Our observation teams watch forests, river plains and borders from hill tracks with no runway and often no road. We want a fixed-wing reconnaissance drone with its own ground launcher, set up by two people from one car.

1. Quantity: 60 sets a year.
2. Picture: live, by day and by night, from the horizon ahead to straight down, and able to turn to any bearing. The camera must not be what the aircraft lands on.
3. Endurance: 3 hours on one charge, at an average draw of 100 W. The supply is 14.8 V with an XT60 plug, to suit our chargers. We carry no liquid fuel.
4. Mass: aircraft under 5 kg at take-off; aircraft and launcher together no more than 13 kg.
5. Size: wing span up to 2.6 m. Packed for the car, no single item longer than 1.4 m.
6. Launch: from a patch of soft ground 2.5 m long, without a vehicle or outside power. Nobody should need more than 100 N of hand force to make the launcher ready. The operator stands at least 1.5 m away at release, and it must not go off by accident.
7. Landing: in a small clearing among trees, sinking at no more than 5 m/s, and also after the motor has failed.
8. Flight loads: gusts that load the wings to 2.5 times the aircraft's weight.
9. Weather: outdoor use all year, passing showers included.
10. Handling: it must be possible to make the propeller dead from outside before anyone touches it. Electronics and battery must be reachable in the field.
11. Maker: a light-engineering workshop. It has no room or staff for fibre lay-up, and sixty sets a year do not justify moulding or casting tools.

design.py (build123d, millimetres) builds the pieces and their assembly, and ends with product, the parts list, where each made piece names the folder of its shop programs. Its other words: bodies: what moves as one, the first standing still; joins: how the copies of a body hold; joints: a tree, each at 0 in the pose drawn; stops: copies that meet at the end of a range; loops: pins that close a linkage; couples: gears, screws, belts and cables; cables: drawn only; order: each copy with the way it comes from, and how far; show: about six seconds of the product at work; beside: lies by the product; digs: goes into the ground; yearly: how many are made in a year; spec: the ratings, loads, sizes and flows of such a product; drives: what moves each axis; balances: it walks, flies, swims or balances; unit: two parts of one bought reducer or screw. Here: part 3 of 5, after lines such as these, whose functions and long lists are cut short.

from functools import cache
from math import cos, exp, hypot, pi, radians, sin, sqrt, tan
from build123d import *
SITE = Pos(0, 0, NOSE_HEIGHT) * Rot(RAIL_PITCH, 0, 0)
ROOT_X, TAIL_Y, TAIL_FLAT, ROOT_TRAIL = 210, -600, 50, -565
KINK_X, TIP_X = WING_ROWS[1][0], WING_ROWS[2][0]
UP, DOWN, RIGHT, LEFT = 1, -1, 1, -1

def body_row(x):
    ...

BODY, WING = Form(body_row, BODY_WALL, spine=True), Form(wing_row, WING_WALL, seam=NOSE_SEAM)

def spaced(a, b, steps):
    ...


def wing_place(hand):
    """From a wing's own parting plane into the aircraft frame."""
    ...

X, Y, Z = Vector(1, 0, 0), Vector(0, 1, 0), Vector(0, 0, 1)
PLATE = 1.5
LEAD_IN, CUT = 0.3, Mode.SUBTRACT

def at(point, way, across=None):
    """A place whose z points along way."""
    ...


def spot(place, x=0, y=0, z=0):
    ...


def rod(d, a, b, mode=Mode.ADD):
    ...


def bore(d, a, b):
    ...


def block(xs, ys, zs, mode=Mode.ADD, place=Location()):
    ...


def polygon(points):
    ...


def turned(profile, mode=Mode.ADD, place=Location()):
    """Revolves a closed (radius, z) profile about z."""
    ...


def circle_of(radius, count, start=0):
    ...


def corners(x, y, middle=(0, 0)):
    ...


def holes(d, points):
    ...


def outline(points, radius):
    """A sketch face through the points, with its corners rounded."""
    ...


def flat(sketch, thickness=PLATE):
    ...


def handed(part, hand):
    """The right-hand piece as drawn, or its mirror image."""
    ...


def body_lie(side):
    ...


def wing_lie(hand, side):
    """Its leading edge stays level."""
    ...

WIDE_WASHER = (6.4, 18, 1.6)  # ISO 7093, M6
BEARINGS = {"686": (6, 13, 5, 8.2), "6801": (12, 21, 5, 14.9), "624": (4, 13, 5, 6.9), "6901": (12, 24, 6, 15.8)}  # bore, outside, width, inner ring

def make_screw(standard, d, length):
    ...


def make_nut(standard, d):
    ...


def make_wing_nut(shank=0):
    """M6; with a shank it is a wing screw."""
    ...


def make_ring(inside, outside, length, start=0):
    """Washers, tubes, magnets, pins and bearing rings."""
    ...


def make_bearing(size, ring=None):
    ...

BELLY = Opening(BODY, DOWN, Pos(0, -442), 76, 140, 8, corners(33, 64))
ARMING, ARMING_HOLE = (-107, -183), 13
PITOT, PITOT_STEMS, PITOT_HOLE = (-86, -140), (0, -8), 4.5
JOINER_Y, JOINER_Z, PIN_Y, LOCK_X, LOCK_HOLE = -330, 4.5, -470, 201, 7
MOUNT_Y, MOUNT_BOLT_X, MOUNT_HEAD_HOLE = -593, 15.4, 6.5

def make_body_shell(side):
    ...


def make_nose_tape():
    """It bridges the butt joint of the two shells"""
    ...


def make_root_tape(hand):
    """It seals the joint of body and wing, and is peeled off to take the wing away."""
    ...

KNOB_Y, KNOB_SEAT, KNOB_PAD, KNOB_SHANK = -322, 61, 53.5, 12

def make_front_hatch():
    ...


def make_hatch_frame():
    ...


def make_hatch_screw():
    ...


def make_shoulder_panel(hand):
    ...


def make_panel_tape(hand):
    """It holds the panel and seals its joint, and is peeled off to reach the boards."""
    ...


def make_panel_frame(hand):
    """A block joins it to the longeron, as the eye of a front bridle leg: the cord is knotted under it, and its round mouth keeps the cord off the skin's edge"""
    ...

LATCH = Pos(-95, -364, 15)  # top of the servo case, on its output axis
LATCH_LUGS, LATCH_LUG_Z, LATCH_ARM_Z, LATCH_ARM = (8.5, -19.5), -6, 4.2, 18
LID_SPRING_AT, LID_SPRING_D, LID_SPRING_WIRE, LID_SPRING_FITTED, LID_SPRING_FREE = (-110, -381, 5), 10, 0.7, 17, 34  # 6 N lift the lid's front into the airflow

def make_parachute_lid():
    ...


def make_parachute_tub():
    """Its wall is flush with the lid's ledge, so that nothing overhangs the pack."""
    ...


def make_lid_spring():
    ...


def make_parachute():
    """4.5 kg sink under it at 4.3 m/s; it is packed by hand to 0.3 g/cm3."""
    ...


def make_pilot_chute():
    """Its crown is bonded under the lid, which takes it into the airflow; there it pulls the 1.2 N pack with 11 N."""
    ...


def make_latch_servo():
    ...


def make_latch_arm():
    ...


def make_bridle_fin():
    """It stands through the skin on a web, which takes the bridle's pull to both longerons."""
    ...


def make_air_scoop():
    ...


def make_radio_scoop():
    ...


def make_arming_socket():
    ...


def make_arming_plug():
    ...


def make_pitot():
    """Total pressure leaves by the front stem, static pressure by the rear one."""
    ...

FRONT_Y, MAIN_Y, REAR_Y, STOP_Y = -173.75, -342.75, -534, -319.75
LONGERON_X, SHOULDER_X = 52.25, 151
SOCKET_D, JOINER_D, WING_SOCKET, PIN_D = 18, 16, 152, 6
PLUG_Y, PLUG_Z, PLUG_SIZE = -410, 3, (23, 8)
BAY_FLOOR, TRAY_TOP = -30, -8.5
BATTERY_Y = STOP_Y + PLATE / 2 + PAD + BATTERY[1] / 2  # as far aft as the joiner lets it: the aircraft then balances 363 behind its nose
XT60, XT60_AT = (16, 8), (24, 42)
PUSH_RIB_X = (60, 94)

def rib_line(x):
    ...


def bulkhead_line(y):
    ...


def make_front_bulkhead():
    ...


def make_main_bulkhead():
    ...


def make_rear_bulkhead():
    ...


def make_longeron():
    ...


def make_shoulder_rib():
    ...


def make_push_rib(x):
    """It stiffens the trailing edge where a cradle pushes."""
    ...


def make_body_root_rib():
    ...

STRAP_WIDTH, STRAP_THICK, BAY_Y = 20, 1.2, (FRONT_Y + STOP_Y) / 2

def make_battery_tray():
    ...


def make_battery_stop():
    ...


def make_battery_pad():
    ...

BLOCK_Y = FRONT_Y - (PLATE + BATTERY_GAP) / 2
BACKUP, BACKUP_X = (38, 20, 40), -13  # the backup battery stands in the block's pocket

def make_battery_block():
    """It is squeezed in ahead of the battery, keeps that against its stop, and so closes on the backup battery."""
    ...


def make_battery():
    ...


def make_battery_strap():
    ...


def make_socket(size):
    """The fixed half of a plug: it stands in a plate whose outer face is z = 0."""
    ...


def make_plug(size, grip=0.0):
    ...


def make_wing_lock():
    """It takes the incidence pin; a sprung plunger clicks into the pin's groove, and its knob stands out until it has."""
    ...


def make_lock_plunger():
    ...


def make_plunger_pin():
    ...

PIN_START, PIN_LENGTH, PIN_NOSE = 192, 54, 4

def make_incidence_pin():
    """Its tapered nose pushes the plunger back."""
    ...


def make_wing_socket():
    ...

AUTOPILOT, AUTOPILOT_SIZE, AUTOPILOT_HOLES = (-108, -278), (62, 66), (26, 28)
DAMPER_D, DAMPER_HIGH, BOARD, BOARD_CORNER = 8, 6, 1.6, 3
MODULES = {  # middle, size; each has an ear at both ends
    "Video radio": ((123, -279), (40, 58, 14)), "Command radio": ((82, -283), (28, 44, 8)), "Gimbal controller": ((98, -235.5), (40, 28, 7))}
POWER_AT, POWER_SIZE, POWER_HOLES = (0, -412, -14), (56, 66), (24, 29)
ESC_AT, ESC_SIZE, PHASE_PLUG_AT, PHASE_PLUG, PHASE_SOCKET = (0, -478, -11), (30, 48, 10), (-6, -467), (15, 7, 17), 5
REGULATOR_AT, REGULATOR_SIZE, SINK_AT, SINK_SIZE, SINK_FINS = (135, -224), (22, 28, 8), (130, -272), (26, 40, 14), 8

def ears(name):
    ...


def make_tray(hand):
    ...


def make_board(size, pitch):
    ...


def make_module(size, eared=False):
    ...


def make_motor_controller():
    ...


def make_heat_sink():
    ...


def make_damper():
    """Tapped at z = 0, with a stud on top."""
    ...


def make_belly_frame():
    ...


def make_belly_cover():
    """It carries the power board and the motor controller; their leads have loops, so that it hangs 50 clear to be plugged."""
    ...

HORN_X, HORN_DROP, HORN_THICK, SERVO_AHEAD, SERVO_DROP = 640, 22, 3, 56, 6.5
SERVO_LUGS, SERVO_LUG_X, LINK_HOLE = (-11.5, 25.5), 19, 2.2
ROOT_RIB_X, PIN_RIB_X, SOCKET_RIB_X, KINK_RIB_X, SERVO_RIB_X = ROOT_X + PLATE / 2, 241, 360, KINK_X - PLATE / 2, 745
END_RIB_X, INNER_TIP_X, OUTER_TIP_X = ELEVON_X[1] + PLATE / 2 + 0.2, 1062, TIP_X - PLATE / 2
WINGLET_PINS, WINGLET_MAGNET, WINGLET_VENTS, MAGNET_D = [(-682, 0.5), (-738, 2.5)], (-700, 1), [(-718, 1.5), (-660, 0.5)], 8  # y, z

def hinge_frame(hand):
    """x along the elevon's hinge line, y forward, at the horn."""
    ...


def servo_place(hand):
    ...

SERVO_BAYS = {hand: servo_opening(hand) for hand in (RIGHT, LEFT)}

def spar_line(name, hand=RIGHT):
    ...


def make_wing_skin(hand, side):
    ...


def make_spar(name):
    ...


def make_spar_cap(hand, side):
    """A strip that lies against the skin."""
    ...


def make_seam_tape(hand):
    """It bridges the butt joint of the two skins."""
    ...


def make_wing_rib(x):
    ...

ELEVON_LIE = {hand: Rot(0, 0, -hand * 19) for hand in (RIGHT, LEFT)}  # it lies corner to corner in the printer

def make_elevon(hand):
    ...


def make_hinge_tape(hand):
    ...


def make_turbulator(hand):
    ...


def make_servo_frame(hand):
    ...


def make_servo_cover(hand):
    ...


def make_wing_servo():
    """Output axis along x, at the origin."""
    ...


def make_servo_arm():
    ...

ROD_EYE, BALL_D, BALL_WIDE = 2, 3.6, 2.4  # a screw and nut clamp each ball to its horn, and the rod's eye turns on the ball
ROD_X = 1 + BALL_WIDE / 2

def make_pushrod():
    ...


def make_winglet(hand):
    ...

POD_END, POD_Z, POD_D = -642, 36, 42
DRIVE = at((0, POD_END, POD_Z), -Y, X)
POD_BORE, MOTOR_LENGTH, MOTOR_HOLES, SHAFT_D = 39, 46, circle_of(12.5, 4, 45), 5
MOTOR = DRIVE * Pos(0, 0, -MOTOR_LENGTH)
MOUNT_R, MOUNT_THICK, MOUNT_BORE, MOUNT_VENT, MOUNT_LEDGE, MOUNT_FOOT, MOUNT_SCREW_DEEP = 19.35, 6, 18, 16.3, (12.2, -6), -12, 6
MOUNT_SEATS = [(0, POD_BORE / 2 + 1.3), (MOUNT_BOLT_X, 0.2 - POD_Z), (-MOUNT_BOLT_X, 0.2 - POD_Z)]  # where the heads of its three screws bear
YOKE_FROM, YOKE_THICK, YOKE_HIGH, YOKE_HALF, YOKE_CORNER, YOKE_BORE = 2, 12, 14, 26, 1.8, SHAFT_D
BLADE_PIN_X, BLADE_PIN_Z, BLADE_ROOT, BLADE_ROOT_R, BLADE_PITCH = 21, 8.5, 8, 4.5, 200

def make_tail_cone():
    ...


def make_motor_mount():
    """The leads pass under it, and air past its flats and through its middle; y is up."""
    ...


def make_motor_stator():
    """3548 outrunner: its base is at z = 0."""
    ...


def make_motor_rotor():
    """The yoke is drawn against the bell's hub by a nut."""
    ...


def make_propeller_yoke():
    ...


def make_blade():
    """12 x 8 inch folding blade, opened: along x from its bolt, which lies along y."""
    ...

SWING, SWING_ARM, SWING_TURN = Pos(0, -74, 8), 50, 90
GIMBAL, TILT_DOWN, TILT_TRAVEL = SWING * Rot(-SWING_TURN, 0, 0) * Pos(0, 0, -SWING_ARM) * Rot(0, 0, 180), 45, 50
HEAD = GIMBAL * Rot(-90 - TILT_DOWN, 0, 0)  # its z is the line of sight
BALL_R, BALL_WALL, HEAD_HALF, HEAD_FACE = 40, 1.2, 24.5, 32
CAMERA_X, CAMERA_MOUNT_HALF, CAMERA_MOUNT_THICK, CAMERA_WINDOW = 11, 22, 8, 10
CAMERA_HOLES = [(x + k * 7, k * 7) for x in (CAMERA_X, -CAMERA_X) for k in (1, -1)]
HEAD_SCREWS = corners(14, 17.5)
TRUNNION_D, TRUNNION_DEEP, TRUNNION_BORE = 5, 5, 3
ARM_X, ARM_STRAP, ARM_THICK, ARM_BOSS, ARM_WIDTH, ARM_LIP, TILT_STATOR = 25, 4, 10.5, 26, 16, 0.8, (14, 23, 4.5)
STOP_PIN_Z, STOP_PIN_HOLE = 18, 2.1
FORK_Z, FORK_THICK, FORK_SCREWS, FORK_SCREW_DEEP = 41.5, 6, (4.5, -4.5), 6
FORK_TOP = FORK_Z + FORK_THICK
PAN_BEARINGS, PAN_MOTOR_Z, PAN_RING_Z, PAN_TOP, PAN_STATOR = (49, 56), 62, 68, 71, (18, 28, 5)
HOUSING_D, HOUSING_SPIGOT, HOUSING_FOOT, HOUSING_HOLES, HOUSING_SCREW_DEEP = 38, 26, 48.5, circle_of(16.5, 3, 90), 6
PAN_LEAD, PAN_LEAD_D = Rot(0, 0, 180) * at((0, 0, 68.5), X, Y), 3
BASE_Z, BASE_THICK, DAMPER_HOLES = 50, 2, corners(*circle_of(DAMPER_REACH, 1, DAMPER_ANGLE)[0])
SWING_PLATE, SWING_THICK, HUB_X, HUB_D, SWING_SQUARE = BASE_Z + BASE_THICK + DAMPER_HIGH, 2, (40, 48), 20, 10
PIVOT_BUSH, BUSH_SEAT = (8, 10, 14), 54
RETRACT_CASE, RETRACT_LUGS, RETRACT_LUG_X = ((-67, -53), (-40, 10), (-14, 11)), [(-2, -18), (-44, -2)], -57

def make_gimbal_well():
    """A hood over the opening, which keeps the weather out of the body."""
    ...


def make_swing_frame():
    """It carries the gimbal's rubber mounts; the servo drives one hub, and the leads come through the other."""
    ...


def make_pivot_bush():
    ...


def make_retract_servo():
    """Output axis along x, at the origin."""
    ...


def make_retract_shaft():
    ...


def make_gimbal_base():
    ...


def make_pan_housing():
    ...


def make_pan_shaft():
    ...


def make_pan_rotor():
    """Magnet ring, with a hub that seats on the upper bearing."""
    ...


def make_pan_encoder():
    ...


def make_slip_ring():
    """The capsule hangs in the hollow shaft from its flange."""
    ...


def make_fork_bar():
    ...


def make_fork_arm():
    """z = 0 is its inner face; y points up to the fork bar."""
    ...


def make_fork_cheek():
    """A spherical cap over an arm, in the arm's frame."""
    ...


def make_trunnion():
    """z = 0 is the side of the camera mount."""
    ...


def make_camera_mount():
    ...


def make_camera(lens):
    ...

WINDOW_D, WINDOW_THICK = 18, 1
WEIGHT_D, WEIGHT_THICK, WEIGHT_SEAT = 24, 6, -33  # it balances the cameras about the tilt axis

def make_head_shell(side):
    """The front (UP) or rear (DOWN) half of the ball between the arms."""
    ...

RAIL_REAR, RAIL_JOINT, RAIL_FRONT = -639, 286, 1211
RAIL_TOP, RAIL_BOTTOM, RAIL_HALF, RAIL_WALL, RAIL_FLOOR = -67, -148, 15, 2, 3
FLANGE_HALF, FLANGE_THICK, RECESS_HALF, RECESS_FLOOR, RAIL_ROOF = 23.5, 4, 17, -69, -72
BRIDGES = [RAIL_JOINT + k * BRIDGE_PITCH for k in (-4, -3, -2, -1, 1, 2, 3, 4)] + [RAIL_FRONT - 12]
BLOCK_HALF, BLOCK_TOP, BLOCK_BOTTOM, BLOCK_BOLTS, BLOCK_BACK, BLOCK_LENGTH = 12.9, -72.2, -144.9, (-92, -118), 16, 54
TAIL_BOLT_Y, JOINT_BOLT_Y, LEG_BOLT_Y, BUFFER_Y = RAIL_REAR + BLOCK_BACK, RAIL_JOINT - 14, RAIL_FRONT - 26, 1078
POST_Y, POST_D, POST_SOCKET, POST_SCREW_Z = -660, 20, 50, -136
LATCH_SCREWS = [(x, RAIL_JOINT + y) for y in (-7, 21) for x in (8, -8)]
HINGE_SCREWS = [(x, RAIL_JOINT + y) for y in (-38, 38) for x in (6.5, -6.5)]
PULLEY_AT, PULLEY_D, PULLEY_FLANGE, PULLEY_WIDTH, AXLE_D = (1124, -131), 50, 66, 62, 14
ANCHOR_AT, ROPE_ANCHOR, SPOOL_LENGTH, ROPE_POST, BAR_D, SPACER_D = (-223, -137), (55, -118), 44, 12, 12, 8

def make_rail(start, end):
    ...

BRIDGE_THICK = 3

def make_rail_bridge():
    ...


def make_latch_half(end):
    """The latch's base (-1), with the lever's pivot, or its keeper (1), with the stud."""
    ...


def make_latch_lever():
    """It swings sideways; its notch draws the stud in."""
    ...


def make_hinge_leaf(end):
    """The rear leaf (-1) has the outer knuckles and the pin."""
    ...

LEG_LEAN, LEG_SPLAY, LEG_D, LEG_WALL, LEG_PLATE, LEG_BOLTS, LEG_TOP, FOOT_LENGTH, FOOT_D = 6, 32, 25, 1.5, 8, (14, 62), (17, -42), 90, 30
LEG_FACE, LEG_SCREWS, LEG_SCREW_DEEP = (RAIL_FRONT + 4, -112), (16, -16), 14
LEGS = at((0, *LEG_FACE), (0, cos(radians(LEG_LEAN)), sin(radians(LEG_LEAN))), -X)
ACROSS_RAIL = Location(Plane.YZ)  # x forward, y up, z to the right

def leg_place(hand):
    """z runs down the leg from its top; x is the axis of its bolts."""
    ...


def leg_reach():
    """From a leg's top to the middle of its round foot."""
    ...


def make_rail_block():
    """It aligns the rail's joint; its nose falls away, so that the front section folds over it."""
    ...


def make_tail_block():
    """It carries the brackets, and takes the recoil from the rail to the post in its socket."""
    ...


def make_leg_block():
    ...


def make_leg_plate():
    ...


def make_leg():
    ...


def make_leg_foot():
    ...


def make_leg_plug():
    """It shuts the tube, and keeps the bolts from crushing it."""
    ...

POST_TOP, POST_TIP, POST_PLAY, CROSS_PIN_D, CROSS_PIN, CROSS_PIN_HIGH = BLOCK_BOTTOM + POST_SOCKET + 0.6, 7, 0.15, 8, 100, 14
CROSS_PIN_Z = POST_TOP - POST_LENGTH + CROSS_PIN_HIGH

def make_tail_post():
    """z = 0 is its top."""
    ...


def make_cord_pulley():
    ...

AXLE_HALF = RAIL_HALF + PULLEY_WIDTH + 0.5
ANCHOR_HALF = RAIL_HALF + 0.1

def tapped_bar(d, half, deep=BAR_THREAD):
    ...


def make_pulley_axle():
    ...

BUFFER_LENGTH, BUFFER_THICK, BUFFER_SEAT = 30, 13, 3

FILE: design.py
@cache
def make_buffer():
    with BuildPart() as buffer:
        with BuildSketch():
            RectangleRounded(BUFFER_LENGTH, 22, 2)
        extrude(amount=BUFFER_THICK)
        bore(5.3, (0, 0, 0), (0, 0, BUFFER_THICK))
        bore(14, (0, 0, BUFFER_SEAT), (0, 0, BUFFER_THICK))
    return buffer.part


# carriage
GLIDE, GLIDE_Y, SIDE_PLAY, ROLLER_PLAY = (9, 36, 0.5), (-587, -301), 0.3, 0.6  # the play takes the extrusion's tolerance, its coat and the joint's step
SIDE_X, SIDE_THICK, CARRIAGE_REAR, CARRIAGE_FRONT, CARRIAGE_LOW = FLANGE_HALF + SIDE_PLAY + GLIDE[2], 4, TAIL_BOLT_Y + BUFFER_LENGTH / 2, -280, -92
SIDE_OUT = SIDE_X + SIDE_THICK
ROLLER_R = BEARINGS["624"][1] / 2
ROLLERS = [(y, z) for y in (-545, -350) for z in (RAIL_TOP + ROLLER_R, RAIL_TOP - FLANGE_THICK - ROLLER_R - ROLLER_PLAY)]
SEAR_BAR, CORD_BAR, ROPE_AT, LINE_AT = (-585, -49.5), (-295, -54), (-570, -80), (-599, -83)
SEAR_ROLLER_R, SEAR_ROLLER_HALF = BEARINGS["6901"][1] / 2, BEARINGS["6901"][2] / 2
ROLLER_COLLAR = (BAR_D + 0.2, 15, SIDE_X - SEAR_ROLLER_HALF - 0.15)
REST_Y, PAD_THICK = -326, 8
PAD_BOLTS = [(REST_Y, -58), (REST_Y, -80), (-563, -46)]
CRADLE_X, CRADLE_FRONT, CRADLE_BACK, CRADLE_WALL = (54, 108), -540, -614, 3
STROKE = BUFFER_Y - BUFFER_LENGTH / 2 - CARRIAGE_FRONT


@cache
def make_carriage_side():
    with BuildSketch() as plate:
        outline([(CARRIAGE_REAR, CARRIAGE_LOW), (CARRIAGE_FRONT, CARRIAGE_LOW), (CARRIAGE_FRONT, -45), (-520, -45), (-545, -36), (CARRIAGE_REAR, -36)], 3)
        holes(4.2, ROLLERS + PAD_BOLTS)
        holes(6.4, [SEAR_BAR, CORD_BAR, ROPE_AT, LINE_AT])
        with Locations((-448, -68.5)), GridLocations(80, 0, 2, 1):
            SlotOverall(68, 24, mode=CUT)
    return flat(plate, SIDE_THICK)


@cache
def make_glide_pad():
    with BuildSketch() as pad:
        RectangleRounded(*GLIDE[:2], 2)
    return flat(pad, GLIDE[2])


@cache
def make_carriage_bar():
    with BuildPart() as bar:
        tapped_bar(BAR_D, SIDE_X)
    return bar.part


def make_cradle(hand):
    """It takes the trailing edge and pushes the aircraft; its mouth is open to the front."""
    def jaw(x):
        trail = body_row(x)[1]
        ys = spaced(CRADLE_FRONT, trail + 0.02, 2)
        upper, lower = [(y, BODY.z(x, y) + 0.5) for y in ys], [(y, BODY.z(x, y, DOWN) - 0.1) for y in ys]
        back = [(trail - 0.1, upper[-1][1]), (trail - 0.1, lower[-1][1])]
        points = [(CRADLE_BACK, 3), (CRADLE_FRONT, upper[0][1] + CRADLE_WALL), *upper[:2], *back, *lower[1::-1], (CRADLE_FRONT, -13), (CRADLE_BACK, -8)]
        return Wire.make_polygon([(x, y, z) for y, z in points])
    with BuildPart() as cradle:
        add(Solid.make_loft([jaw(x) for x in spaced(*CRADLE_X, 3)], True))
        with BuildSketch(Plane.YZ.offset(CRADLE_X[0])):
            outline([(CRADLE_BACK, 2), (CRADLE_FRONT, 14), (CRADLE_FRONT, 27), (CRADLE_BACK, 20)], 4)
        extrude(amount=CRADLE_WALL)
        block((SIDE_OUT, SIDE_OUT + PAD_THICK), (CARRIAGE_REAR, -555), (-66, -36))
        with BuildSketch(Plane.XZ.offset(560)):
            add(polygon([(SIDE_OUT, -36), (SIDE_OUT + PAD_THICK, -39), (92, -8), (CRADLE_X[0] + 4, -8)]))
        extrude(amount=-CARRIAGE_REAR - 560)
        for d, (y, z) in ((6.4, SEAR_BAR), (4.3, PAD_BOLTS[2])):
            bore(d, (SIDE_OUT, y, z), (SIDE_OUT + PAD_THICK, y, z))
    return handed(cradle.part, hand)


def make_belly_rest(hand):
    with BuildPart() as rest:
        with BuildSketch(Plane.XZ.offset(-REST_Y)):
            add(polygon([(SIDE_OUT, -88), (SIDE_OUT + PAD_THICK, -88), (SIDE_OUT + PAD_THICK, -50), (64, -38), (64, -20), (SIDE_OUT, -20)]))
        extrude(amount=10, both=True)
        add(BODY.slab((20, 70, REST_Y - 15, REST_Y + 15), DOWN, -0.08, floor=0), mode=CUT)
        for y, z in PAD_BOLTS[:2]:
            bore(4.3, (SIDE_OUT, y, z), (SIDE_OUT + PAD_THICK, y, z))
    return handed(rest.part, hand)


# The winch draws the carriage by its line post into the tail buffers until the sear drops in front of its roller; the line is then unhooked and wound in.
# The roller lies 3 above the sear's pivot, so the cords draw the sear shut
BRACKET_THICK, SEAR_THICK, SEAR_PIVOT, SEAR_LIFT, SEAR_HEEL, HEEL_TOP, SAFETY_D = 3, 5, (-655, -52.5), 15, -59, -47.5, 5
BRACKET_OUT = RAIL_HALF + BRACKET_THICK
SAFETY_AT, LANYARD_EYE = (-686, SEAR_HEEL - SAFETY_D / 2 - 0.1), (-708, (SEAR_HEEL + HEEL_TOP) / 2)
SEAR_STOP = tuple(spot(Pos(*SEAR_PIVOT) * Rot(0, 0, SEAR_LIFT), -25, SEAR_HEEL - SEAR_PIVOT[1] - SPACER_D / 2))[:2]
SEAR_REST = (-680, HEEL_TOP + SPACER_D / 2 + 0.02)  # it keeps the sear level while the carriage is away
FAIRLEAD_AT, FAIRLEAD_EYE = (-704, -100), (-716, -100)
BRACKET_BOLTS = [SEAR_PIVOT, SEAR_STOP, FAIRLEAD_AT, SEAR_REST]
WINCH_AT, BRAKE_AT, WINCH_FRAME, WINCH_RATIO, CRANK = (-712, -76), (-664, -42), 10, 4, 90  # 65 N on the crank cock it


@cache
def make_tail_bracket():
    with BuildSketch() as plate:
        outline([(-609, RAIL_BOTTOM), (-609, -74), (RAIL_REAR - 2, -74), (RAIL_REAR - 2, -42), (-686, -33), (-716, -90), (-712, -108), (-645, RAIL_BOTTOM)], 4)
        holes(5.3, BRACKET_BOLTS + [(TAIL_BOLT_Y, z) for z in BLOCK_BOLTS])
        holes(SAFETY_D + 0.2, [SAFETY_AT])
        holes(30, [(-665, -104)])
    return flat(plate, BRACKET_THICK)


def make_sear():
    hook, throat, end = SEAR_BAR[0] + SEAR_ROLLER_R + 0.15, SEAR_BAR[1] + SEAR_ROLLER_R + 0.05, LANYARD_EYE[0] - 6
    with BuildSketch() as plate:
        outline([(hook, -54), (-568, -54), (-557, -37), (-567, -29), (-644, -32), (-664, -40), (-670, HEEL_TOP), (end, HEEL_TOP), (end, SEAR_HEEL), (-667, SEAR_HEEL),
                 (-662, -64), (-642, -64), (-606, -46), (-597, throat), (hook, throat)], 1.5)
        holes(SPACER_D + 0.25, [SEAR_PIVOT])
        holes(5, [LANYARD_EYE])
    return flat(plate, SEAR_THICK)


SPACER, SEAR_COLLAR = (5.2, SPACER_D, 2 * RAIL_HALF), (SPACER_D + 0.2, 14, RAIL_HALF - SEAR_THICK / 2 - 0.15)


def make_fairlead():
    """A sleeve with an eye: wherever the operator stands, the lanyard pulls the sear's heel straight down."""
    eye, half = FAIRLEAD_EYE[0] - FAIRLEAD_AT[0], RAIL_HALF - 0.2
    with BuildPart() as fairlead:
        rod(14, (-half, 0, 0), (half, 0, 0))
        with Locations((0, eye, 0)):
            Torus(5.5, 3.2)
        bore(SPACER_D + 0.25, (-half, 0, 0), (half, 0, 0))
    return fairlead.part


SAFETY_LENGTH, SAFETY_BALL = 44, 2 * BRACKET_OUT + 2


def make_safety_pin():
    r = SAFETY_D / 2
    with BuildPart() as pin:
        turned([(0, -SAFETY_LENGTH), (r - 0.8, -SAFETY_LENGTH), (r, 1.5 - SAFETY_LENGTH), (r, 0), (4.5, 0), (4.5, 8), (0, 8)])
        bore(3, (0, 0.8, -SAFETY_BALL), (0, r, -SAFETY_BALL))
        with Locations((0, r - 1.35, -SAFETY_BALL)):
            Sphere(1.35)
        with Locations(Pos(0, 0, 16) * Rot(90, 0, 0)):
            Torus(10, 1.2)
    return pin.part


def make_winch_frame():
    with BuildPart() as frame:
        with BuildSketch():
            outline([(-655, -66), (-700, -112), (-730, -84), (-722, -58), (-675, -30)], 8)
        extrude(amount=WINCH_FRAME)
        rod(52, (*BRAKE_AT, 0), (*BRAKE_AT, 28))
        bore(10.1, (*WINCH_AT, 0), (*WINCH_AT, WINCH_FRAME))
        bore(9, (*SAFETY_AT, 0), (*SAFETY_AT, WINCH_FRAME))  # room for the safety pin's end
        for p in BRACKET_BOLTS:
            bore(5, (*p, 0), (*p, WINCH_FRAME))
    return frame.part


def make_winch_drum():
    """The planetary gears lie inside it."""
    with BuildPart() as drum:
        turned([(0, WINCH_FRAME + 0.1), (27, WINCH_FRAME + 0.1), (27, WINCH_FRAME + 2), (16, WINCH_FRAME + 2), (16, 30), (0, 30)])
        with BuildSketch(Plane.XY.offset(30)):
            add(polygon([p for pair in zip(circle_of(32, 36), circle_of(29, 36, 7)) for p in pair]))
        extrude(amount=4)
        bore(10.1, (0, 0, 0), (0, 0, 34))
    return drum.part


def make_winch_crank():
    with BuildPart() as crank:
        turned([(0, 0.5), (5, 0.5), (5, 34.1), (7, 34.1), (7, 42), (0, 42)])
        with BuildSketch(Plane.XY.offset(38)):
            with Locations((CRANK / 2, 0)):
                SlotCenterToCenter(CRANK, 16)
        extrude(amount=4)
        rod(18, (CRANK, 0, 42), (CRANK, 0, 112))
    return crank.part


# anchor strap and release toggle, in the ground's frame
STRAP_END, TOGGLE_AT, TOGGLE_D, TOGGLE_LENGTH, WEBBING = (-275, -622), (-460, -556), 18, 105, (25, 1.5)


def make_anchor_strap():
    """The operator stands on it while he drives the stakes; it binds the folded rail for carrying."""
    wide, thick = WEBBING
    eye = spot(SITE, -BRACKET_OUT - thick / 2, TAIL_BOLT_Y, BLOCK_BOLTS[1])
    down, along = spot(SITE, z=-1) - spot(SITE), spot(SITE, y=1) - spot(SITE)
    end = Vector(*STRAP_END, thick / 2)
    path = [(eye - down * 12, along, -X), (eye + down * 14, along, -X), (eye + down * 34 - X * 22, along + Z * 0.8, Z - X * 0.6), (eye * 0.5 + end * 0.5 - Z * 8, Y + Z * 0.2, Z - X * 0.4),
            (end + X * 60 + Z * 14, Y + Z * 0.7, Z - X * 0.3), (end + X * 16, Y, Z), (end - X * 16, Y, Z)]

    def cut(point, width, normal):
        width = width.normalized()
        normal = (normal - width * normal.dot(width)).normalized()
        return Wire.make_polygon([point + width * (i * wide / 2) + normal * (k * thick / 2) for i, k in ((1, 1), (-1, 1), (-1, -1), (1, -1))])
    with BuildPart() as strap:
        add(Solid.make_loft([cut(*p) for p in path], True))
        bore(5.3, eye - X * 2, eye + X * 2)
    return strap.part


def make_release_toggle():
    r, half = TOGGLE_D / 2, TOGGLE_LENGTH / 2
    with BuildPart() as toggle:
        turned([(0, -half), (r - 2, -half), (r, 2 - half), (r, half - 2), (r - 2, half), (0, half)])
        bore(4, (-r, 0, 0), (r, 0, 0))
    return toggle.part


# ---------------------------------------------------------------- where the pieces sit, in the aircraft frame
HANDS = (RIGHT, LEFT)
WINGS = {hand: wing_place(hand) for hand in HANDS}
HERE, FLIP = Location(), Rot(180, 0, 0)


def beside(hand, x, y, z):
    """On that side, with z pointing outboard."""
    return at((hand * x, y, z), X * hand, Y)


def on_side(hand, x, thick):
    """A plate in the (y, z) plane whose inner face is x from the middle."""
    return Pos(x if hand == RIGHT else -x - thick, 0, 0) * ACROSS_RAIL


def lugs(hand):
    return [WINGS[hand] * servo_place(hand) * Pos(hand * SERVO_LUG_X, y, 0.75) for y in SERVO_LUGS]


def link_pins(hand):
    """The faces of the horn and of the servo arm, where a pushrod's balls sit."""
    return [WINGS[hand] * hinge_frame(hand) * at((-hand, y, -HORN_DROP), -X * hand) for y in (0, SERVO_AHEAD)]


def servo_seat(hand):
    return WINGS[hand] * servo_place(hand) * Rot(0, 0 if hand == RIGHT else 180, 0)


def blade_place(hand):
    return DRIVE * Rot(0, 0, 0 if hand == RIGHT else 180) * Pos(BLADE_PIN_X, 0, BLADE_PIN_Z)


ARMS = [GIMBAL * at((hand * ARM_X, 0, 0), X * hand, Y * hand) for hand in HANDS]
KNOB, ARMING_SEAT = Pos(0, KNOB_Y, KNOB_SEAT), BODY.seat(*ARMING, UP)
PITOT_SEAT = at(spot(BODY.seat(*PITOT, DOWN)), spot(BODY.seat(*PITOT, DOWN), z=1) - spot(BODY.seat(*PITOT, DOWN)), -X + Z * BODY.slopes(*PITOT, DOWN)[1])
BATTERY_PLUG = at((XT60_AT[0], STOP_Y + PLATE / 2, XT60_AT[1]), Y, X)
GPS_AT, AIRSPEED_AT, ANTENNAS = (-122, -222), (-82, -222), [beside(RIGHT, SHOULDER_X + PLATE / 2, -255, -9), at((125, MAIN_Y - PLATE / 2, 17), -Y, X)]
PILOT_Z = TRAY_TOP + DAMPER_HIGH
TOGGLE = Pos(*TOGGLE_AT, TOGGLE_D / 2) * Rot(0, 0, -10) * at((0, 0, 0), X, Y)
CARRIAGE_POSTS = [(RIGHT, ROPE_AT), (LEFT, ROPE_AT), (RIGHT, LINE_AT)]
WINCH_PLACE = on_side(RIGHT, BRACKET_OUT, 0) * Pos(*WINCH_AT) * Rot(0, 0, -25)
PLACES = {  # copies that come in numbers
    "Cover screw": [s for hand in HANDS for s in (WINGS[hand] * seat for seat in SERVO_BAYS[hand].seats())],
    "Servo screw": [p for hand in HANDS for p in lugs(hand)],
    "Link ball": [p for hand in HANDS for p in link_pins(hand)],
    "Link screw": [p * Pos(0, 0, BALL_WIDE) for hand in HANDS for p in link_pins(hand)],
    "Link nut": [p * Pos(0, 0, -HORN_THICK) * FLIP for hand in HANDS for p in link_pins(hand)],
    "Winglet pin": [WINGS[hand] * beside(hand, TIP_X + 5 - 28, *p) for hand in HANDS for p in WINGLET_PINS],
    "Belly screw": BELLY.seats(),
    "Latch servo screw": [LATCH * Pos(x, 0, LATCH_LUG_Z + 1.5) for x in LATCH_LUGS],
    "Power board screw": [Pos(x, y, POWER_AT[2] + BOARD) for x, y in corners(*POWER_HOLES, POWER_AT)],
    "Autopilot damper": [Pos(x, y, PILOT_Z) * FLIP for x, y in corners(*AUTOPILOT_HOLES, AUTOPILOT)],
    "Autopilot screw": [Pos(x, y, PILOT_Z + BOARD) for x, y in corners(*AUTOPILOT_HOLES, AUTOPILOT)],
    "Autopilot nut": [Pos(x, y, TRAY_TOP - PLATE) * FLIP for x, y in corners(*AUTOPILOT_HOLES, AUTOPILOT)],
    "Module screw": [Pos(*p, TRAY_TOP + 1.5) for name in MODULES for p in ears(name)],
    "Module nut": [Pos(*p, TRAY_TOP - PLATE) * FLIP for name in MODULES for p in ears(name)],
    "Motor screw, thread lock": [MOTOR * Pos(x, y, -MOUNT_THICK) * FLIP for x, y in MOTOR_HOLES],
    "Mount screw": [Pos(x, MOUNT_Y, POD_Z + z) for x, z in MOUNT_SEATS[:1]],
    "Mount bolt": [Pos(x, MOUNT_Y, POD_Z + z) * FLIP for x, z in MOUNT_SEATS[1:]],
    "Blade bolt": [blade_place(hand) * at((0, YOKE_HIGH / 2, 0), Y) for hand in HANDS],
    "Blade nut": [blade_place(hand) * at((0, -YOKE_HIGH / 2, 0), -Y) for hand in HANDS],
    "Gimbal damper": [GIMBAL * Pos(x, y, BASE_Z + BASE_THICK) for x, y in DAMPER_HOLES],
    "Gimbal nut": [GIMBAL * Pos(x, y, SWING_PLATE + SWING_THICK) for x, y in DAMPER_HOLES],
    "Gimbal screw": [GIMBAL * Pos(x, y, BASE_Z) * FLIP for x, y in DAMPER_HOLES],
    "Retract screw": [SWING * at((RETRACT_LUG_X - 1.5, *p), -X) for p in RETRACT_LUGS],
    "Housing screw": [GIMBAL * Pos(x, y, BASE_Z) * FLIP for x, y in HOUSING_HOLES],
    "Encoder screw": [GIMBAL * Pos(x, y, PAN_TOP + BOARD) for x, y in HOUSING_HOLES],
    "Fork screw": [arm * Pos(y, FORK_Z + FORK_THICK / 2, ARM_STRAP) for arm in ARMS for y in FORK_SCREWS],
    "Tilt stop pin": [arm * Pos(0, STOP_PIN_Z, -2) for arm in ARMS],
    "Camera screw": [HEAD * Pos(x, y, -CAMERA_MOUNT_THICK / 2) * FLIP for x, y in CAMERA_HOLES],
    "Head screw": [HEAD * Pos(x, y, -CAMERA_MOUNT_THICK / 2 - 2) * FLIP for x, y in HEAD_SCREWS],
    "Camera window": [HEAD * Pos(x, 0, HEAD_FACE - WINDOW_THICK - 0.05) for x in (CAMERA_X, -CAMERA_X)],
    "Rail bridge": [Pos(0, y, RECESS_FLOOR) for y in BRIDGES],
    "Bridge screw, thread lock": [Pos(0, y, RECESS_FLOOR + BRIDGE_THICK) for y in BRIDGES],
    "Latch screw, thread lock": [Pos(x, y, RECESS_FLOOR + BRIDGE_THICK) for x, y in LATCH_SCREWS],
    "Hinge screw, thread lock": [Pos(x, y, RAIL_BOTTOM - 2) * FLIP for x, y in HINGE_SCREWS],
    "Block screw, thread lock": [beside(hand, RAIL_HALF, y, z) for y in (JOINT_BOLT_Y, LEG_BOLT_Y) for hand in HANDS for z in BLOCK_BOLTS],
    "Bracket screw, thread lock": [beside(hand, BRACKET_OUT + (WEBBING[1] if hand == LEFT else 0), TAIL_BOLT_Y, BLOCK_BOLTS[1]) for hand in HANDS],
    "Buffer": [beside(hand, x, y, BLOCK_BOLTS[0]) for x, y in ((BRACKET_OUT, TAIL_BOLT_Y), (RAIL_HALF, BUFFER_Y)) for hand in HANDS],
    "Tail buffer screw": [beside(hand, BRACKET_OUT + BUFFER_SEAT, TAIL_BOLT_Y, BLOCK_BOLTS[0]) for hand in HANDS],
    "Leg plate screw": [LEGS * Pos(0, v, LEG_PLATE) for v in LEG_SCREWS],
    "Leg bolt": [leg_place(hand) * at((LEG_D / 2, 0, z), X) for hand in HANDS for z in LEG_BOLTS],
    "Leg nut": [leg_place(hand) * at((-LEG_D / 2 - LEG_PLATE, 0, z), -X, Z) for hand in HANDS for z in LEG_BOLTS],
    "Pulley washer": [beside(hand, AXLE_HALF, *PULLEY_AT) for hand in HANDS],
    "Pulley screw": [beside(hand, AXLE_HALF + WIDE_WASHER[2], *PULLEY_AT) for hand in HANDS],
    "Cord spool": [beside(hand, x, *p) for x, p in ((SIDE_OUT, CORD_BAR), (ANCHOR_HALF, ANCHOR_AT)) for hand in HANDS],
    "Anchor screw": [beside(hand, ANCHOR_HALF + SPOOL_LENGTH, *ANCHOR_AT) for hand in HANDS],
    "Rope post": [beside(hand, x, *p) for x, p in ((SIDE_OUT, ROPE_AT), (ANCHOR_HALF, ROPE_ANCHOR)) for hand in HANDS] + [beside(RIGHT, SIDE_OUT, *LINE_AT)],
    "Rope post bolt": [beside(hand, SIDE_X, *p) * FLIP for hand, p in CARRIAGE_POSTS],
    "Rope post nut": [beside(hand, SIDE_OUT + ROPE_POST, *p) for hand, p in CARRIAGE_POSTS],
    "Glide pad": [beside(hand, SIDE_X, y, RAIL_TOP - FLANGE_THICK / 2) * FLIP * Rot(0, 0, 90) for hand in HANDS for y in GLIDE_Y],
    "Rope anchor screw": [beside(hand, ANCHOR_HALF + ROPE_POST, *ROPE_ANCHOR) for hand in HANDS],
    "Roller collar": [beside(hand, SEAR_ROLLER_HALF + 0.05, *SEAR_BAR) for hand in HANDS],
    "Spool screw": [beside(hand, SIDE_OUT + SPOOL_LENGTH, *CORD_BAR) for hand in HANDS],
    "Cradle washer": [beside(hand, SIDE_OUT + PAD_THICK, *SEAR_BAR) for hand in HANDS],
    "Cradle screw": [beside(hand, SIDE_OUT + PAD_THICK + WIDE_WASHER[2], *SEAR_BAR) for hand in HANDS],
    "Roller": [beside(hand, SIDE_X - 0.8, *p) * FLIP for hand in HANDS for p in ROLLERS],
    "Roller washer": [beside(hand, SIDE_X, *p) * FLIP for hand in HANDS for p in ROLLERS],
    "Roller screw": [beside(hand, SIDE_X - 5.8, *p) * FLIP for hand in HANDS for p in ROLLERS],
    "Roller nut": [beside(hand, SIDE_OUT, *p) for hand in HANDS for p in ROLLERS],
    "Pad screw": [beside(hand, SIDE_X, *p) * FLIP for hand in HANDS for p in PAD_BOLTS],
    "Pad nut": [beside(hand, SIDE_OUT + PAD_THICK, *p) for hand in HANDS for p in PAD_BOLTS],
    "Bracket spacer": [beside(LEFT, -RAIL_HALF, *p) for p in BRACKET_BOLTS + [(BUFFER_Y, BLOCK_BOLTS[0])]],
    "Winch screw": [beside(LEFT, BRACKET_OUT, *p) for p in BRACKET_BOLTS],
    "Sear collar": [beside(hand, SEAR_THICK / 2 + 0.1, *SEAR_PIVOT) for hand in HANDS],
}


def many(name, part):
    return [SITE * place * part for place in PLACES[name]]


def both(part, place=lambda hand: HERE):
    return [SITE * place(hand) * part for hand in HANDS]


def in_wings(part, place):
    return both(part, lambda hand: WINGS[hand] * place(hand))


def wing_ribs(x):
    return in_wings(make_wing_rib(x), lambda hand: rib_line(hand * x))


def spars(name):
    return in_wings(make_spar(name), lambda hand: spar_line(name, hand))


if __name__ == "__main__":
    right, left, gimbal, head = SITE * WINGS[RIGHT], SITE * WINGS[LEFT], SITE * GIMBAL, SITE * HEAD
    tapping, m3_pan, m3_button, m3_nut = make_screw("TAPPING", 2.2, 6.5), make_screw("ISO7045", 3, 5), make_screw("ISO7380", 3, 6), make_nut("ISO4032", 3)
    m2_pan, m4_nut, m6_nut = make_screw("ISO7045", 2, 6), make_nut("ISO10511", 4), make_nut("ISO10511", 6)
    assembly = Compound(children=[
        SITE * make_body_shell(UP),  # Upper body shell-1
        SITE * body_lie(DOWN).inverse() * make_body_shell(DOWN),  # Lower body shell-1
        SITE * make_nose_tape(),  # Nose tape-1
        SITE * make_root_tape(RIGHT),  # Right root tape-1
        SITE * make_root_tape(LEFT),  # Left root tape-1
        SITE * make_front_hatch(),  # Front hatch-1
        SITE * make_hatch_frame(),  # Hatch frame-1
        SITE * KNOB * make_hatch_screw(),  # Hatch screw-1
        SITE * Pos(0, KNOB_Y, KNOB_PAD) * make_ring(3, 4, 4, -4),  # Hatch insert-1
        SITE * make_shoulder_panel(RIGHT),  # Right shoulder panel-1
        SITE * make_shoulder_panel(LEFT),  # Left shoulder panel-1
        SITE * make_panel_tape(RIGHT),  # Right panel tape-1

        SITE * make_panel_tape(LEFT),  # Left panel tape-1
        SITE * make_panel_frame(RIGHT),  # Right panel frame-1
        SITE * make_panel_frame(LEFT),  # Left panel frame-1
        SITE * make_parachute_lid(),  # Parachute lid-1
        SITE * make_parachute_tub(),  # Parachute tub-1
        SITE * Pos(*LID_SPRING_AT) * make_lid_spring(),  # Lid spring-1
        SITE * make_parachute(),  # Parachute-1
        SITE * make_pilot_chute(),  # Pilot chute-1
        SITE * LATCH * make_latch_servo(),  # Latch servo-1
        SITE * LATCH * make_latch_arm(),  # Latch arm-1
        *many("Latch servo screw", tapping),  # Latch servo screw
        SITE * make_bridle_fin(),  # Bridle fin-1
        SITE * make_air_scoop(),  # Air scoop-1
        SITE * make_radio_scoop(),  # Radio scoop-1
        SITE * ARMING_SEAT * make_arming_socket(),  # Arming socket-1
        SITE * ARMING_SEAT * make_arming_plug(),  # Arming plug-1
        SITE * PITOT_SEAT * make_pitot(),  # Pitot tube-1
        SITE * bulkhead_line(FRONT_Y) * make_front_bulkhead(),  # Front bulkhead-1
        SITE * bulkhead_line(MAIN_Y) * make_main_bulkhead(),  # Main bulkhead-1
        SITE * bulkhead_line(REAR_Y) * make_rear_bulkhead(),  # Rear bulkhead-1
        *both(make_longeron(), lambda hand: rib_line(hand * LONGERON_X)),  # Longeron
        *both(make_shoulder_rib(), lambda hand: rib_line(hand * SHOULDER_X)),  # Shoulder rib
        *both(make_push_rib(PUSH_RIB_X[0]), lambda hand: rib_line(hand * PUSH_RIB_X[0])),  # Inner push rib
        *both(make_push_rib(PUSH_RIB_X[1]), lambda hand: rib_line(hand * PUSH_RIB_X[1])),  # Outer push rib
        *both(make_body_root_rib(), lambda hand: rib_line(hand * (ROOT_X - PLATE / 2))),  # Body root rib
        SITE * beside(RIGHT, -ROOT_X, JOINER_Y, JOINER_Z) * make_ring(JOINER_D + 0.1, SOCKET_D, 2 * ROOT_X),  # Body spar socket-1
        SITE * beside(RIGHT, 2 - ROOT_X - WING_SOCKET, JOINER_Y, JOINER_Z) * make_ring(JOINER_D - 2, JOINER_D, 2 * (ROOT_X + WING_SOCKET - 2)),  # Wing joiner-1
        *both(make_wing_lock(), lambda hand: Pos(hand * LOCK_X, PIN_Y, JOINER_Z)),  # Wing lock
        *both(make_lock_plunger(), lambda hand: Pos(hand * LOCK_X, PIN_Y, JOINER_Z)),  # Lock plunger
        *both(make_plunger_pin(), lambda hand: Pos(hand * LOCK_X, PIN_Y, JOINER_Z)),  # Plunger pin
        *both(make_socket(PLUG_SIZE), lambda hand: beside(hand, ROOT_X, PLUG_Y, PLUG_Z)),  # Root socket
        *both(make_plug(PLUG_SIZE), lambda hand: beside(hand, ROOT_X, PLUG_Y, PLUG_Z)),  # Wing plug
        SITE * Pos(0, BAY_Y, BAY_FLOOR - PLATE) * make_battery_tray(),  # Battery tray-1
        SITE * bulkhead_line(STOP_Y) * make_battery_stop(),  # Battery stop-1
        SITE * at((0, STOP_Y + PLATE / 2, -1), Y, X) * make_battery_pad(),  # Battery pad-1
        SITE * Pos(0, BLOCK_Y, BAY_FLOOR) * make_battery_block(),  # Battery block-1
        SITE * Pos(BACKUP_X, BLOCK_Y, BAY_FLOOR) * make_module(BACKUP),  # Backup battery-1
        SITE * Pos(0, BATTERY_Y, BAY_FLOOR) * make_battery(),  # Battery-1
        SITE * Pos(0, BATTERY_Y, BAY_FLOOR) * make_battery_strap(),  # Battery strap-1
        SITE * BATTERY_PLUG * make_socket(XT60),  # Battery socket-1
        SITE * BATTERY_PLUG * make_plug(XT60, grip=0.02),  # Battery plug-1
        SITE * Pos(0, 0, TRAY_TOP - PLATE) * make_tray(LEFT),  # Autopilot tray-1
        SITE * Pos(0, 0, TRAY_TOP - PLATE) * make_tray(RIGHT),  # Radio tray-1
        SITE * Pos(*AUTOPILOT, PILOT_Z) * make_board(AUTOPILOT_SIZE, AUTOPILOT_HOLES),  # Autopilot board-1
        *many("Autopilot damper", make_damper()),  # Autopilot damper
        *many("Autopilot screw", m3_pan),  # Autopilot screw
        *many("Autopilot nut", m3_nut),  # Autopilot nut
        SITE * Pos(*GPS_AT, TRAY_TOP) * make_module((32, 32, 9)),  # Satellite receiver-1
        SITE * Pos(*AIRSPEED_AT, TRAY_TOP) * make_module((18, 24, 8)),  # Airspeed sensor-1
        SITE * Pos(*MODULES["Video radio"][0], TRAY_TOP) * make_module(MODULES["Video radio"][1], True),  # Video radio-1
        SITE * Pos(*SINK_AT, TRAY_TOP + MODULES["Video radio"][1][2]) * make_heat_sink(),  # Heat sink-1
        SITE * Pos(*REGULATOR_AT, TRAY_TOP) * make_module(REGULATOR_SIZE),  # Servo regulator-1
        SITE * Pos(*MODULES["Command radio"][0], TRAY_TOP) * make_module(MODULES["Command radio"][1], True),  # Command radio-1
        SITE * Pos(*MODULES["Gimbal controller"][0], TRAY_TOP) * make_module(MODULES["Gimbal controller"][1], True),  # Gimbal controller-1
        *many("Module screw", m3_button),  # Module screw
        *many("Module nut", m3_nut),  # Module nut
        *[SITE * place * make_module((80, 8, 1)) for place in ANTENNAS],  # Antenna
        SITE * make_belly_frame(),  # Belly frame-1
        SITE * make_belly_cover(),  # Belly cover-1
        *many("Belly screw", tapping),  # Belly screw
        SITE * Pos(*POWER_AT) * make_board(POWER_SIZE, POWER_HOLES),  # Power board-1
        *many("Power board screw", make_screw("TAPPING", 2.9, 9.5)),  # Power board screw
        SITE * Pos(*ESC_AT) * make_motor_controller(),  # Motor controller-1
        SITE * Pos(*PHASE_PLUG_AT, ESC_AT[2] + ESC_SIZE[2] - PHASE_SOCKET) * make_module(PHASE_PLUG),  # Motor plug-1
        SITE * make_tail_cone(),  # Tail cone-1
        SITE * MOTOR * Pos(0, 0, -MOUNT_THICK) * make_motor_mount(),  # Motor mount-1
        *many("Mount screw", m3_button),  # Mount screw
        *many("Mount bolt", make_screw("ISO4762", 3, 35)),  # Mount bolt
        SITE * MOTOR * make_motor_stator(),  # Motor stator-1
        SITE * MOTOR * make_motor_rotor(),  # Motor rotor-1
        *many("Motor screw, thread lock", make_screw("ISO7380", 3, 10)),  # Motor screw, thread lock
        SITE * DRIVE * make_propeller_yoke(),  # Propeller yoke-1
        SITE * DRIVE * at((0, 7, BLADE_PIN_Z), Y) * make_ring(0, 4, 5, -5),  # Yoke set screw-1
        SITE * DRIVE * Pos(0, 0, YOKE_FROM + YOKE_THICK) * make_nut("ISO10511", 5),  # Yoke nut-1
        *both(make_blade(), lambda hand: blade_place(hand) * Rot(0, -90, 0)),  # Propeller blade
        *many("Blade bolt", make_screw("ISO4762", 3, 20)),  # Blade bolt
        *many("Blade nut", make_nut("ISO10511", 3)),  # Blade nut
        right * make_wing_skin(RIGHT, UP),  # Right upper wing skin-1
        right * wing_lie(RIGHT, DOWN).inverse() * make_wing_skin(RIGHT, DOWN),  # Right lower wing skin-1
        left * make_wing_skin(LEFT, UP),  # Left upper wing skin-1
        left * wing_lie(LEFT, DOWN).inverse() * make_wing_skin(LEFT, DOWN),  # Left lower wing skin-1
        right * make_seam_tape(RIGHT),  # Right seam tape-1
        left * make_seam_tape(LEFT),  # Left seam tape-1
        *spars("main"),  # Main spar
        right * make_spar_cap(RIGHT, UP),  # Right upper spar cap-1
        right * make_spar_cap(RIGHT, DOWN),  # Right lower spar cap-1
        left * make_spar_cap(LEFT, UP),  # Left upper spar cap-1
        left * make_spar_cap(LEFT, DOWN),  # Left lower spar cap-1
        *spars("middle"),  # Middle spar
        *spars("inner rear"),  # Inner rear spar
        *spars("outer rear"),  # Outer rear spar
        *wing_ribs(ROOT_RIB_X),  # Wing root rib
        *wing_ribs(PIN_RIB_X),  # Pin rib
        *wing_ribs(SOCKET_RIB_X),  # Socket rib
        *wing_ribs(KINK_RIB_X),  # Kink rib
        *wing_ribs(SERVO_RIB_X),  # Servo rib
        *wing_ribs(END_RIB_X),  # Outer rib
        *wing_ribs(INNER_TIP_X),  # Inner tip rib
        *wing_ribs(OUTER_TIP_X),  # Tip rib
        *both(make_wing_socket(), lambda hand: beside(hand, ROOT_X + 0.5, JOINER_Y, JOINER_Z)),  # Wing spar socket
        *both(make_incidence_pin(), lambda hand: beside(hand, PIN_START, PIN_Y, JOINER_Z)),  # Incidence pin
        right * ELEVON_LIE[RIGHT].inverse() * make_elevon(RIGHT),  # Right elevon-1
        left * ELEVON_LIE[LEFT].inverse() * make_elevon(LEFT),  # Left elevon-1
        right * make_hinge_tape(RIGHT),  # Right hinge tape-1
        left * make_hinge_tape(LEFT),  # Left hinge tape-1
        right * make_turbulator(RIGHT),  # Right turbulator-1
        left * make_turbulator(LEFT),  # Left turbulator-1
        right * make_servo_frame(RIGHT),  # Right servo frame-1
        left * make_servo_frame(LEFT),  # Left servo frame-1
        right * make_servo_cover(RIGHT),  # Right servo cover-1
        left * make_servo_cover(LEFT),  # Left servo cover-1
        *many("Cover screw", tapping),  # Cover screw
        *both(make_wing_servo(), servo_seat),  # Elevon servo
        *many("Servo screw", tapping),  # Servo screw
        *in_wings(make_servo_arm(), lambda hand: servo_place(hand) * Rot(0, 0, 0 if hand == RIGHT else 180)),  # Servo arm
        *in_wings(make_pushrod(), lambda hand: hinge_frame(hand) * Pos(-hand * ROD_X, 0, -HORN_DROP)),  # Pushrod
        *many("Link ball", make_ring(2.05, BALL_D, BALL_WIDE)),  # Link ball
        *many("Link screw", make_screw("ISO7045", 2, 8)),  # Link screw
        *many("Link nut", make_nut("ISO4032", 2)),  # Link nut
        right * make_winglet(RIGHT),  # Right winglet-1
        left * make_winglet(LEFT),  # Left winglet-1
        *many("Winglet pin", make_ring(0, 3, 28)),  # Winglet pin
        *in_wings(make_ring(0, MAGNET_D, 3), lambda hand: beside(hand, TIP_X - 2.95, *WINGLET_MAGNET)),  # Tip magnet
        *in_wings(make_ring(0, MAGNET_D, 3), lambda hand: beside(hand, TIP_X + 0.1, *WINGLET_MAGNET)),  # Winglet magnet
        SITE * make_gimbal_well(),  # Gimbal well-1
        SITE * SWING * make_retract_servo(),  # Retract servo-1
        SITE * SWING * make_retract_shaft(),  # Retract shaft-1
        SITE * SWING * beside(RIGHT, BUSH_SEAT, 0, 0) * make_pivot_bush(),  # Pivot bush-1
        gimbal * make_swing_frame(),  # Swing frame-1
        *many("Retract screw", tapping),  # Retract screw
        *many("Gimbal damper", make_damper()),  # Gimbal damper
        *many("Gimbal nut", m3_nut),  # Gimbal nut
        *many("Gimbal screw", m3_pan),  # Gimbal screw
        gimbal * Pos(0, 0, BASE_Z) * make_gimbal_base(),  # Gimbal base-1
        gimbal * make_pan_housing(),  # Pan housing-1
        *many("Housing screw", m2_pan),  # Housing screw
        *[gimbal * Pos(0, 0, z) * make_bearing("6801", "outer") for z in PAN_BEARINGS],  # Pan bearing outer ring
        *[gimbal * Pos(0, 0, z) * make_bearing("6801", "inner") for z in PAN_BEARINGS],  # Pan bearing inner ring
        gimbal * PAN_LEAD * make_ring(1.9, PAN_LEAD_D - 0.05, 6, PAN_STATOR[1] / 2 + 0.2),  # Lead bush-1
        gimbal * make_pan_shaft(),  # Pan shaft-1
        gimbal * Pos(0, 0, PAN_MOTOR_Z) * make_ring(PAN_STATOR[0], PAN_STATOR[1] - 0.04, PAN_STATOR[2]),  # Pan stator-1
        gimbal * Pos(0, 0, PAN_MOTOR_Z) * make_pan_rotor(),  # Pan rotor-1
        gimbal * Pos(0, 0, PAN_RING_Z) * make_ring(12.04, 18, 2),  # Pan encoder ring-1
        gimbal * Pos(0, 0, PAN_TOP) * make_pan_encoder(),  # Pan encoder-1
        *many("Encoder screw", m2_pan),  # Encoder screw
        gimbal * Pos(0, 0, PAN_TOP) * make_slip_ring(),  # Slip ring stator-1
        gimbal * Pos(0, 0, FORK_TOP - 3) * make_ring(0, 5, PAN_TOP - FORK_TOP - 5.1),  # Slip ring rotor-1
        gimbal * Pos(0, 0, FORK_Z) * make_fork_bar(),  # Fork bar-1
        *[SITE * arm * make_fork_arm() for arm in ARMS],  # Fork arm
        *[SITE * arm * make_fork_cheek() for arm in ARMS],  # Fork cheek
        *many("Fork screw", make_screw("ISO7045", 2, 8)),  # Fork screw
        *many("Tilt stop pin", make_ring(0, 2, 6)),  # Tilt stop pin
        *[SITE * arm * make_bearing("686", "outer") for arm in ARMS],  # Tilt bearing outer ring
        *[SITE * arm * make_bearing("686", "inner") for arm in ARMS],  # Tilt bearing inner ring
        SITE * ARMS[0] * make_ring(TILT_STATOR[0], TILT_STATOR[1] - 0.04, TILT_STATOR[2], 5 + ARM_LIP),  # Tilt stator-1
        SITE * ARMS[0] * make_ring(6.04, TILT_STATOR[0] - 0.6, TILT_STATOR[2] - 0.2, 5.2 + ARM_LIP),  # Tilt rotor-1
        SITE * ARMS[1] * make_ring(12, TILT_STATOR[1] - 0.04, 3, 5 + ARM_LIP),  # Tilt encoder-1
        SITE * ARMS[1] * make_ring(6.04, 11, 3, 5.2 + ARM_LIP),  # Tilt encoder ring-1
        *[head * beside(hand, CAMERA_MOUNT_HALF, 0, 0) * make_trunnion() for hand in HANDS],  # Trunnion
        head * beside(LEFT, CAMERA_WINDOW / 2, 0, 0) * make_ring(1.9, TRUNNION_BORE - 0.05, 30),  # Lead liner-1
        head * make_camera_mount(),  # Camera mount-1
        head * Pos(CAMERA_X, 0, CAMERA_MOUNT_THICK / 2) * make_camera(16),  # Day camera-1
        head * Pos(-CAMERA_X, 0, CAMERA_MOUNT_THICK / 2) * make_camera(19),  # Thermal camera-1
        *many("Camera screw", make_screw("ISO7045", 2, 12)),  # Camera screw
        head * Pos(0, -16, -CAMERA_MOUNT_THICK / 2) * FLIP * make_module((16, 11, 3)),  # Head inertial sensor-1
        head * make_head_shell(UP),  # Front head shell-1
        head * make_head_shell(DOWN),  # Rear head shell-1
        head * make_ring(0, WEIGHT_D, WEIGHT_THICK, WEIGHT_SEAT),  # Balance weight-1
        *many("Head screw", make_screw("TAPPING", 2.2, 16)),  # Head screw
        SITE * PLACES["Camera window"][0] * make_ring(0, WINDOW_D, WINDOW_THICK),  # Day window-1
        SITE * PLACES["Camera window"][1] * make_ring(0, WINDOW_D, WINDOW_THICK),  # Thermal window-1
        SITE * make_rail(RAIL_REAR, RAIL_JOINT),  # Rear rail-1
        SITE * make_rail(RAIL_JOINT, RAIL_FRONT),  # Front rail-1
        *many("Rail bridge", make_rail_bridge()),  # Rail bridge
        *many("Bridge screw, thread lock", make_screw("ISO10642", 3, 6)),  # Bridge screw, thread lock
        SITE * Pos(0, RAIL_JOINT, RECESS_FLOOR) * make_latch_half(-1),  # Rail latch-1
        SITE * Pos(0, RAIL_JOINT, RECESS_FLOOR) * make_latch_half(1),  # Latch keeper-1
        SITE * Pos(0, RAIL_JOINT, RECESS_FLOOR + BRIDGE_THICK) * make_latch_lever(),  # Latch lever-1
        *many("Latch screw, thread lock", make_screw("ISO10642", 3, 6)),  # Latch screw, thread lock
        SITE * Pos(0, RAIL_JOINT, RAIL_BOTTOM) * make_hinge_leaf(-1),  # Rail hinge-1
        SITE * Pos(0, RAIL_JOINT, RAIL_BOTTOM) * make_hinge_leaf(1),  # Hinge leaf-1
        *many("Hinge screw, thread lock", make_screw("ISO7380", 3, 5)),  # Hinge screw, thread lock
        SITE * Pos(0, JOINT_BOLT_Y, 0) * ACROSS_RAIL * make_rail_block(),  # Rail block-1
        SITE * Pos(0, TAIL_BOLT_Y, 0) * ACROSS_RAIL * make_tail_block(),  # Tail block-1
        SITE * Pos(0, LEG_BOLT_Y, 0) * ACROSS_RAIL * make_leg_block(),  # Leg block-1
        *many("Block screw, thread lock", make_screw("ISO7380", 5, 12)),  # Block screw, thread lock
        SITE * LEGS * make_leg_plate(),  # Leg plate-1
        *many("Leg plate screw", make_screw("ISO7380", 6, 20)),  # Leg plate screw
        *both(make_leg(), leg_place),  # Leg
        *both(make_leg_foot(), lambda hand: leg_place(hand) * Pos(0, 0, leg_reach())),  # Leg foot
        *both(make_leg_plug(), leg_place),  # Leg plug
        *many("Leg bolt", make_screw("ISO7380", 6, 45)),  # Leg bolt
        *many("Leg nut", make_wing_nut()),  # Leg nut
        SITE * Pos(0, POST_Y, POST_TOP) * make_tail_post(),  # Tail post-1
        SITE * beside(RIGHT, -CROSS_PIN / 2, POST_Y, CROSS_PIN_Z) * make_ring(0, CROSS_PIN_D, CROSS_PIN),  # Cross pin-1
        SITE * at((0, POST_Y - (POST_D - POST_PLAY) / 2 - 20, POST_SCREW_Z), -Y, X) * make_wing_nut(20),  # Post screw-1
        SITE * beside(RIGHT, 0, *PULLEY_AT) * make_pulley_axle(),  # Pulley axle-1
        *both(make_cord_pulley(), lambda hand: beside(hand, RAIL_HALF + 0.25, *PULLEY_AT)),  # Cord pulley
        *many("Pulley washer", make_ring(*WIDE_WASHER)),  # Pulley washer
        *many("Pulley screw", make_screw("ISO7380", 6, 12)),  # Pulley screw
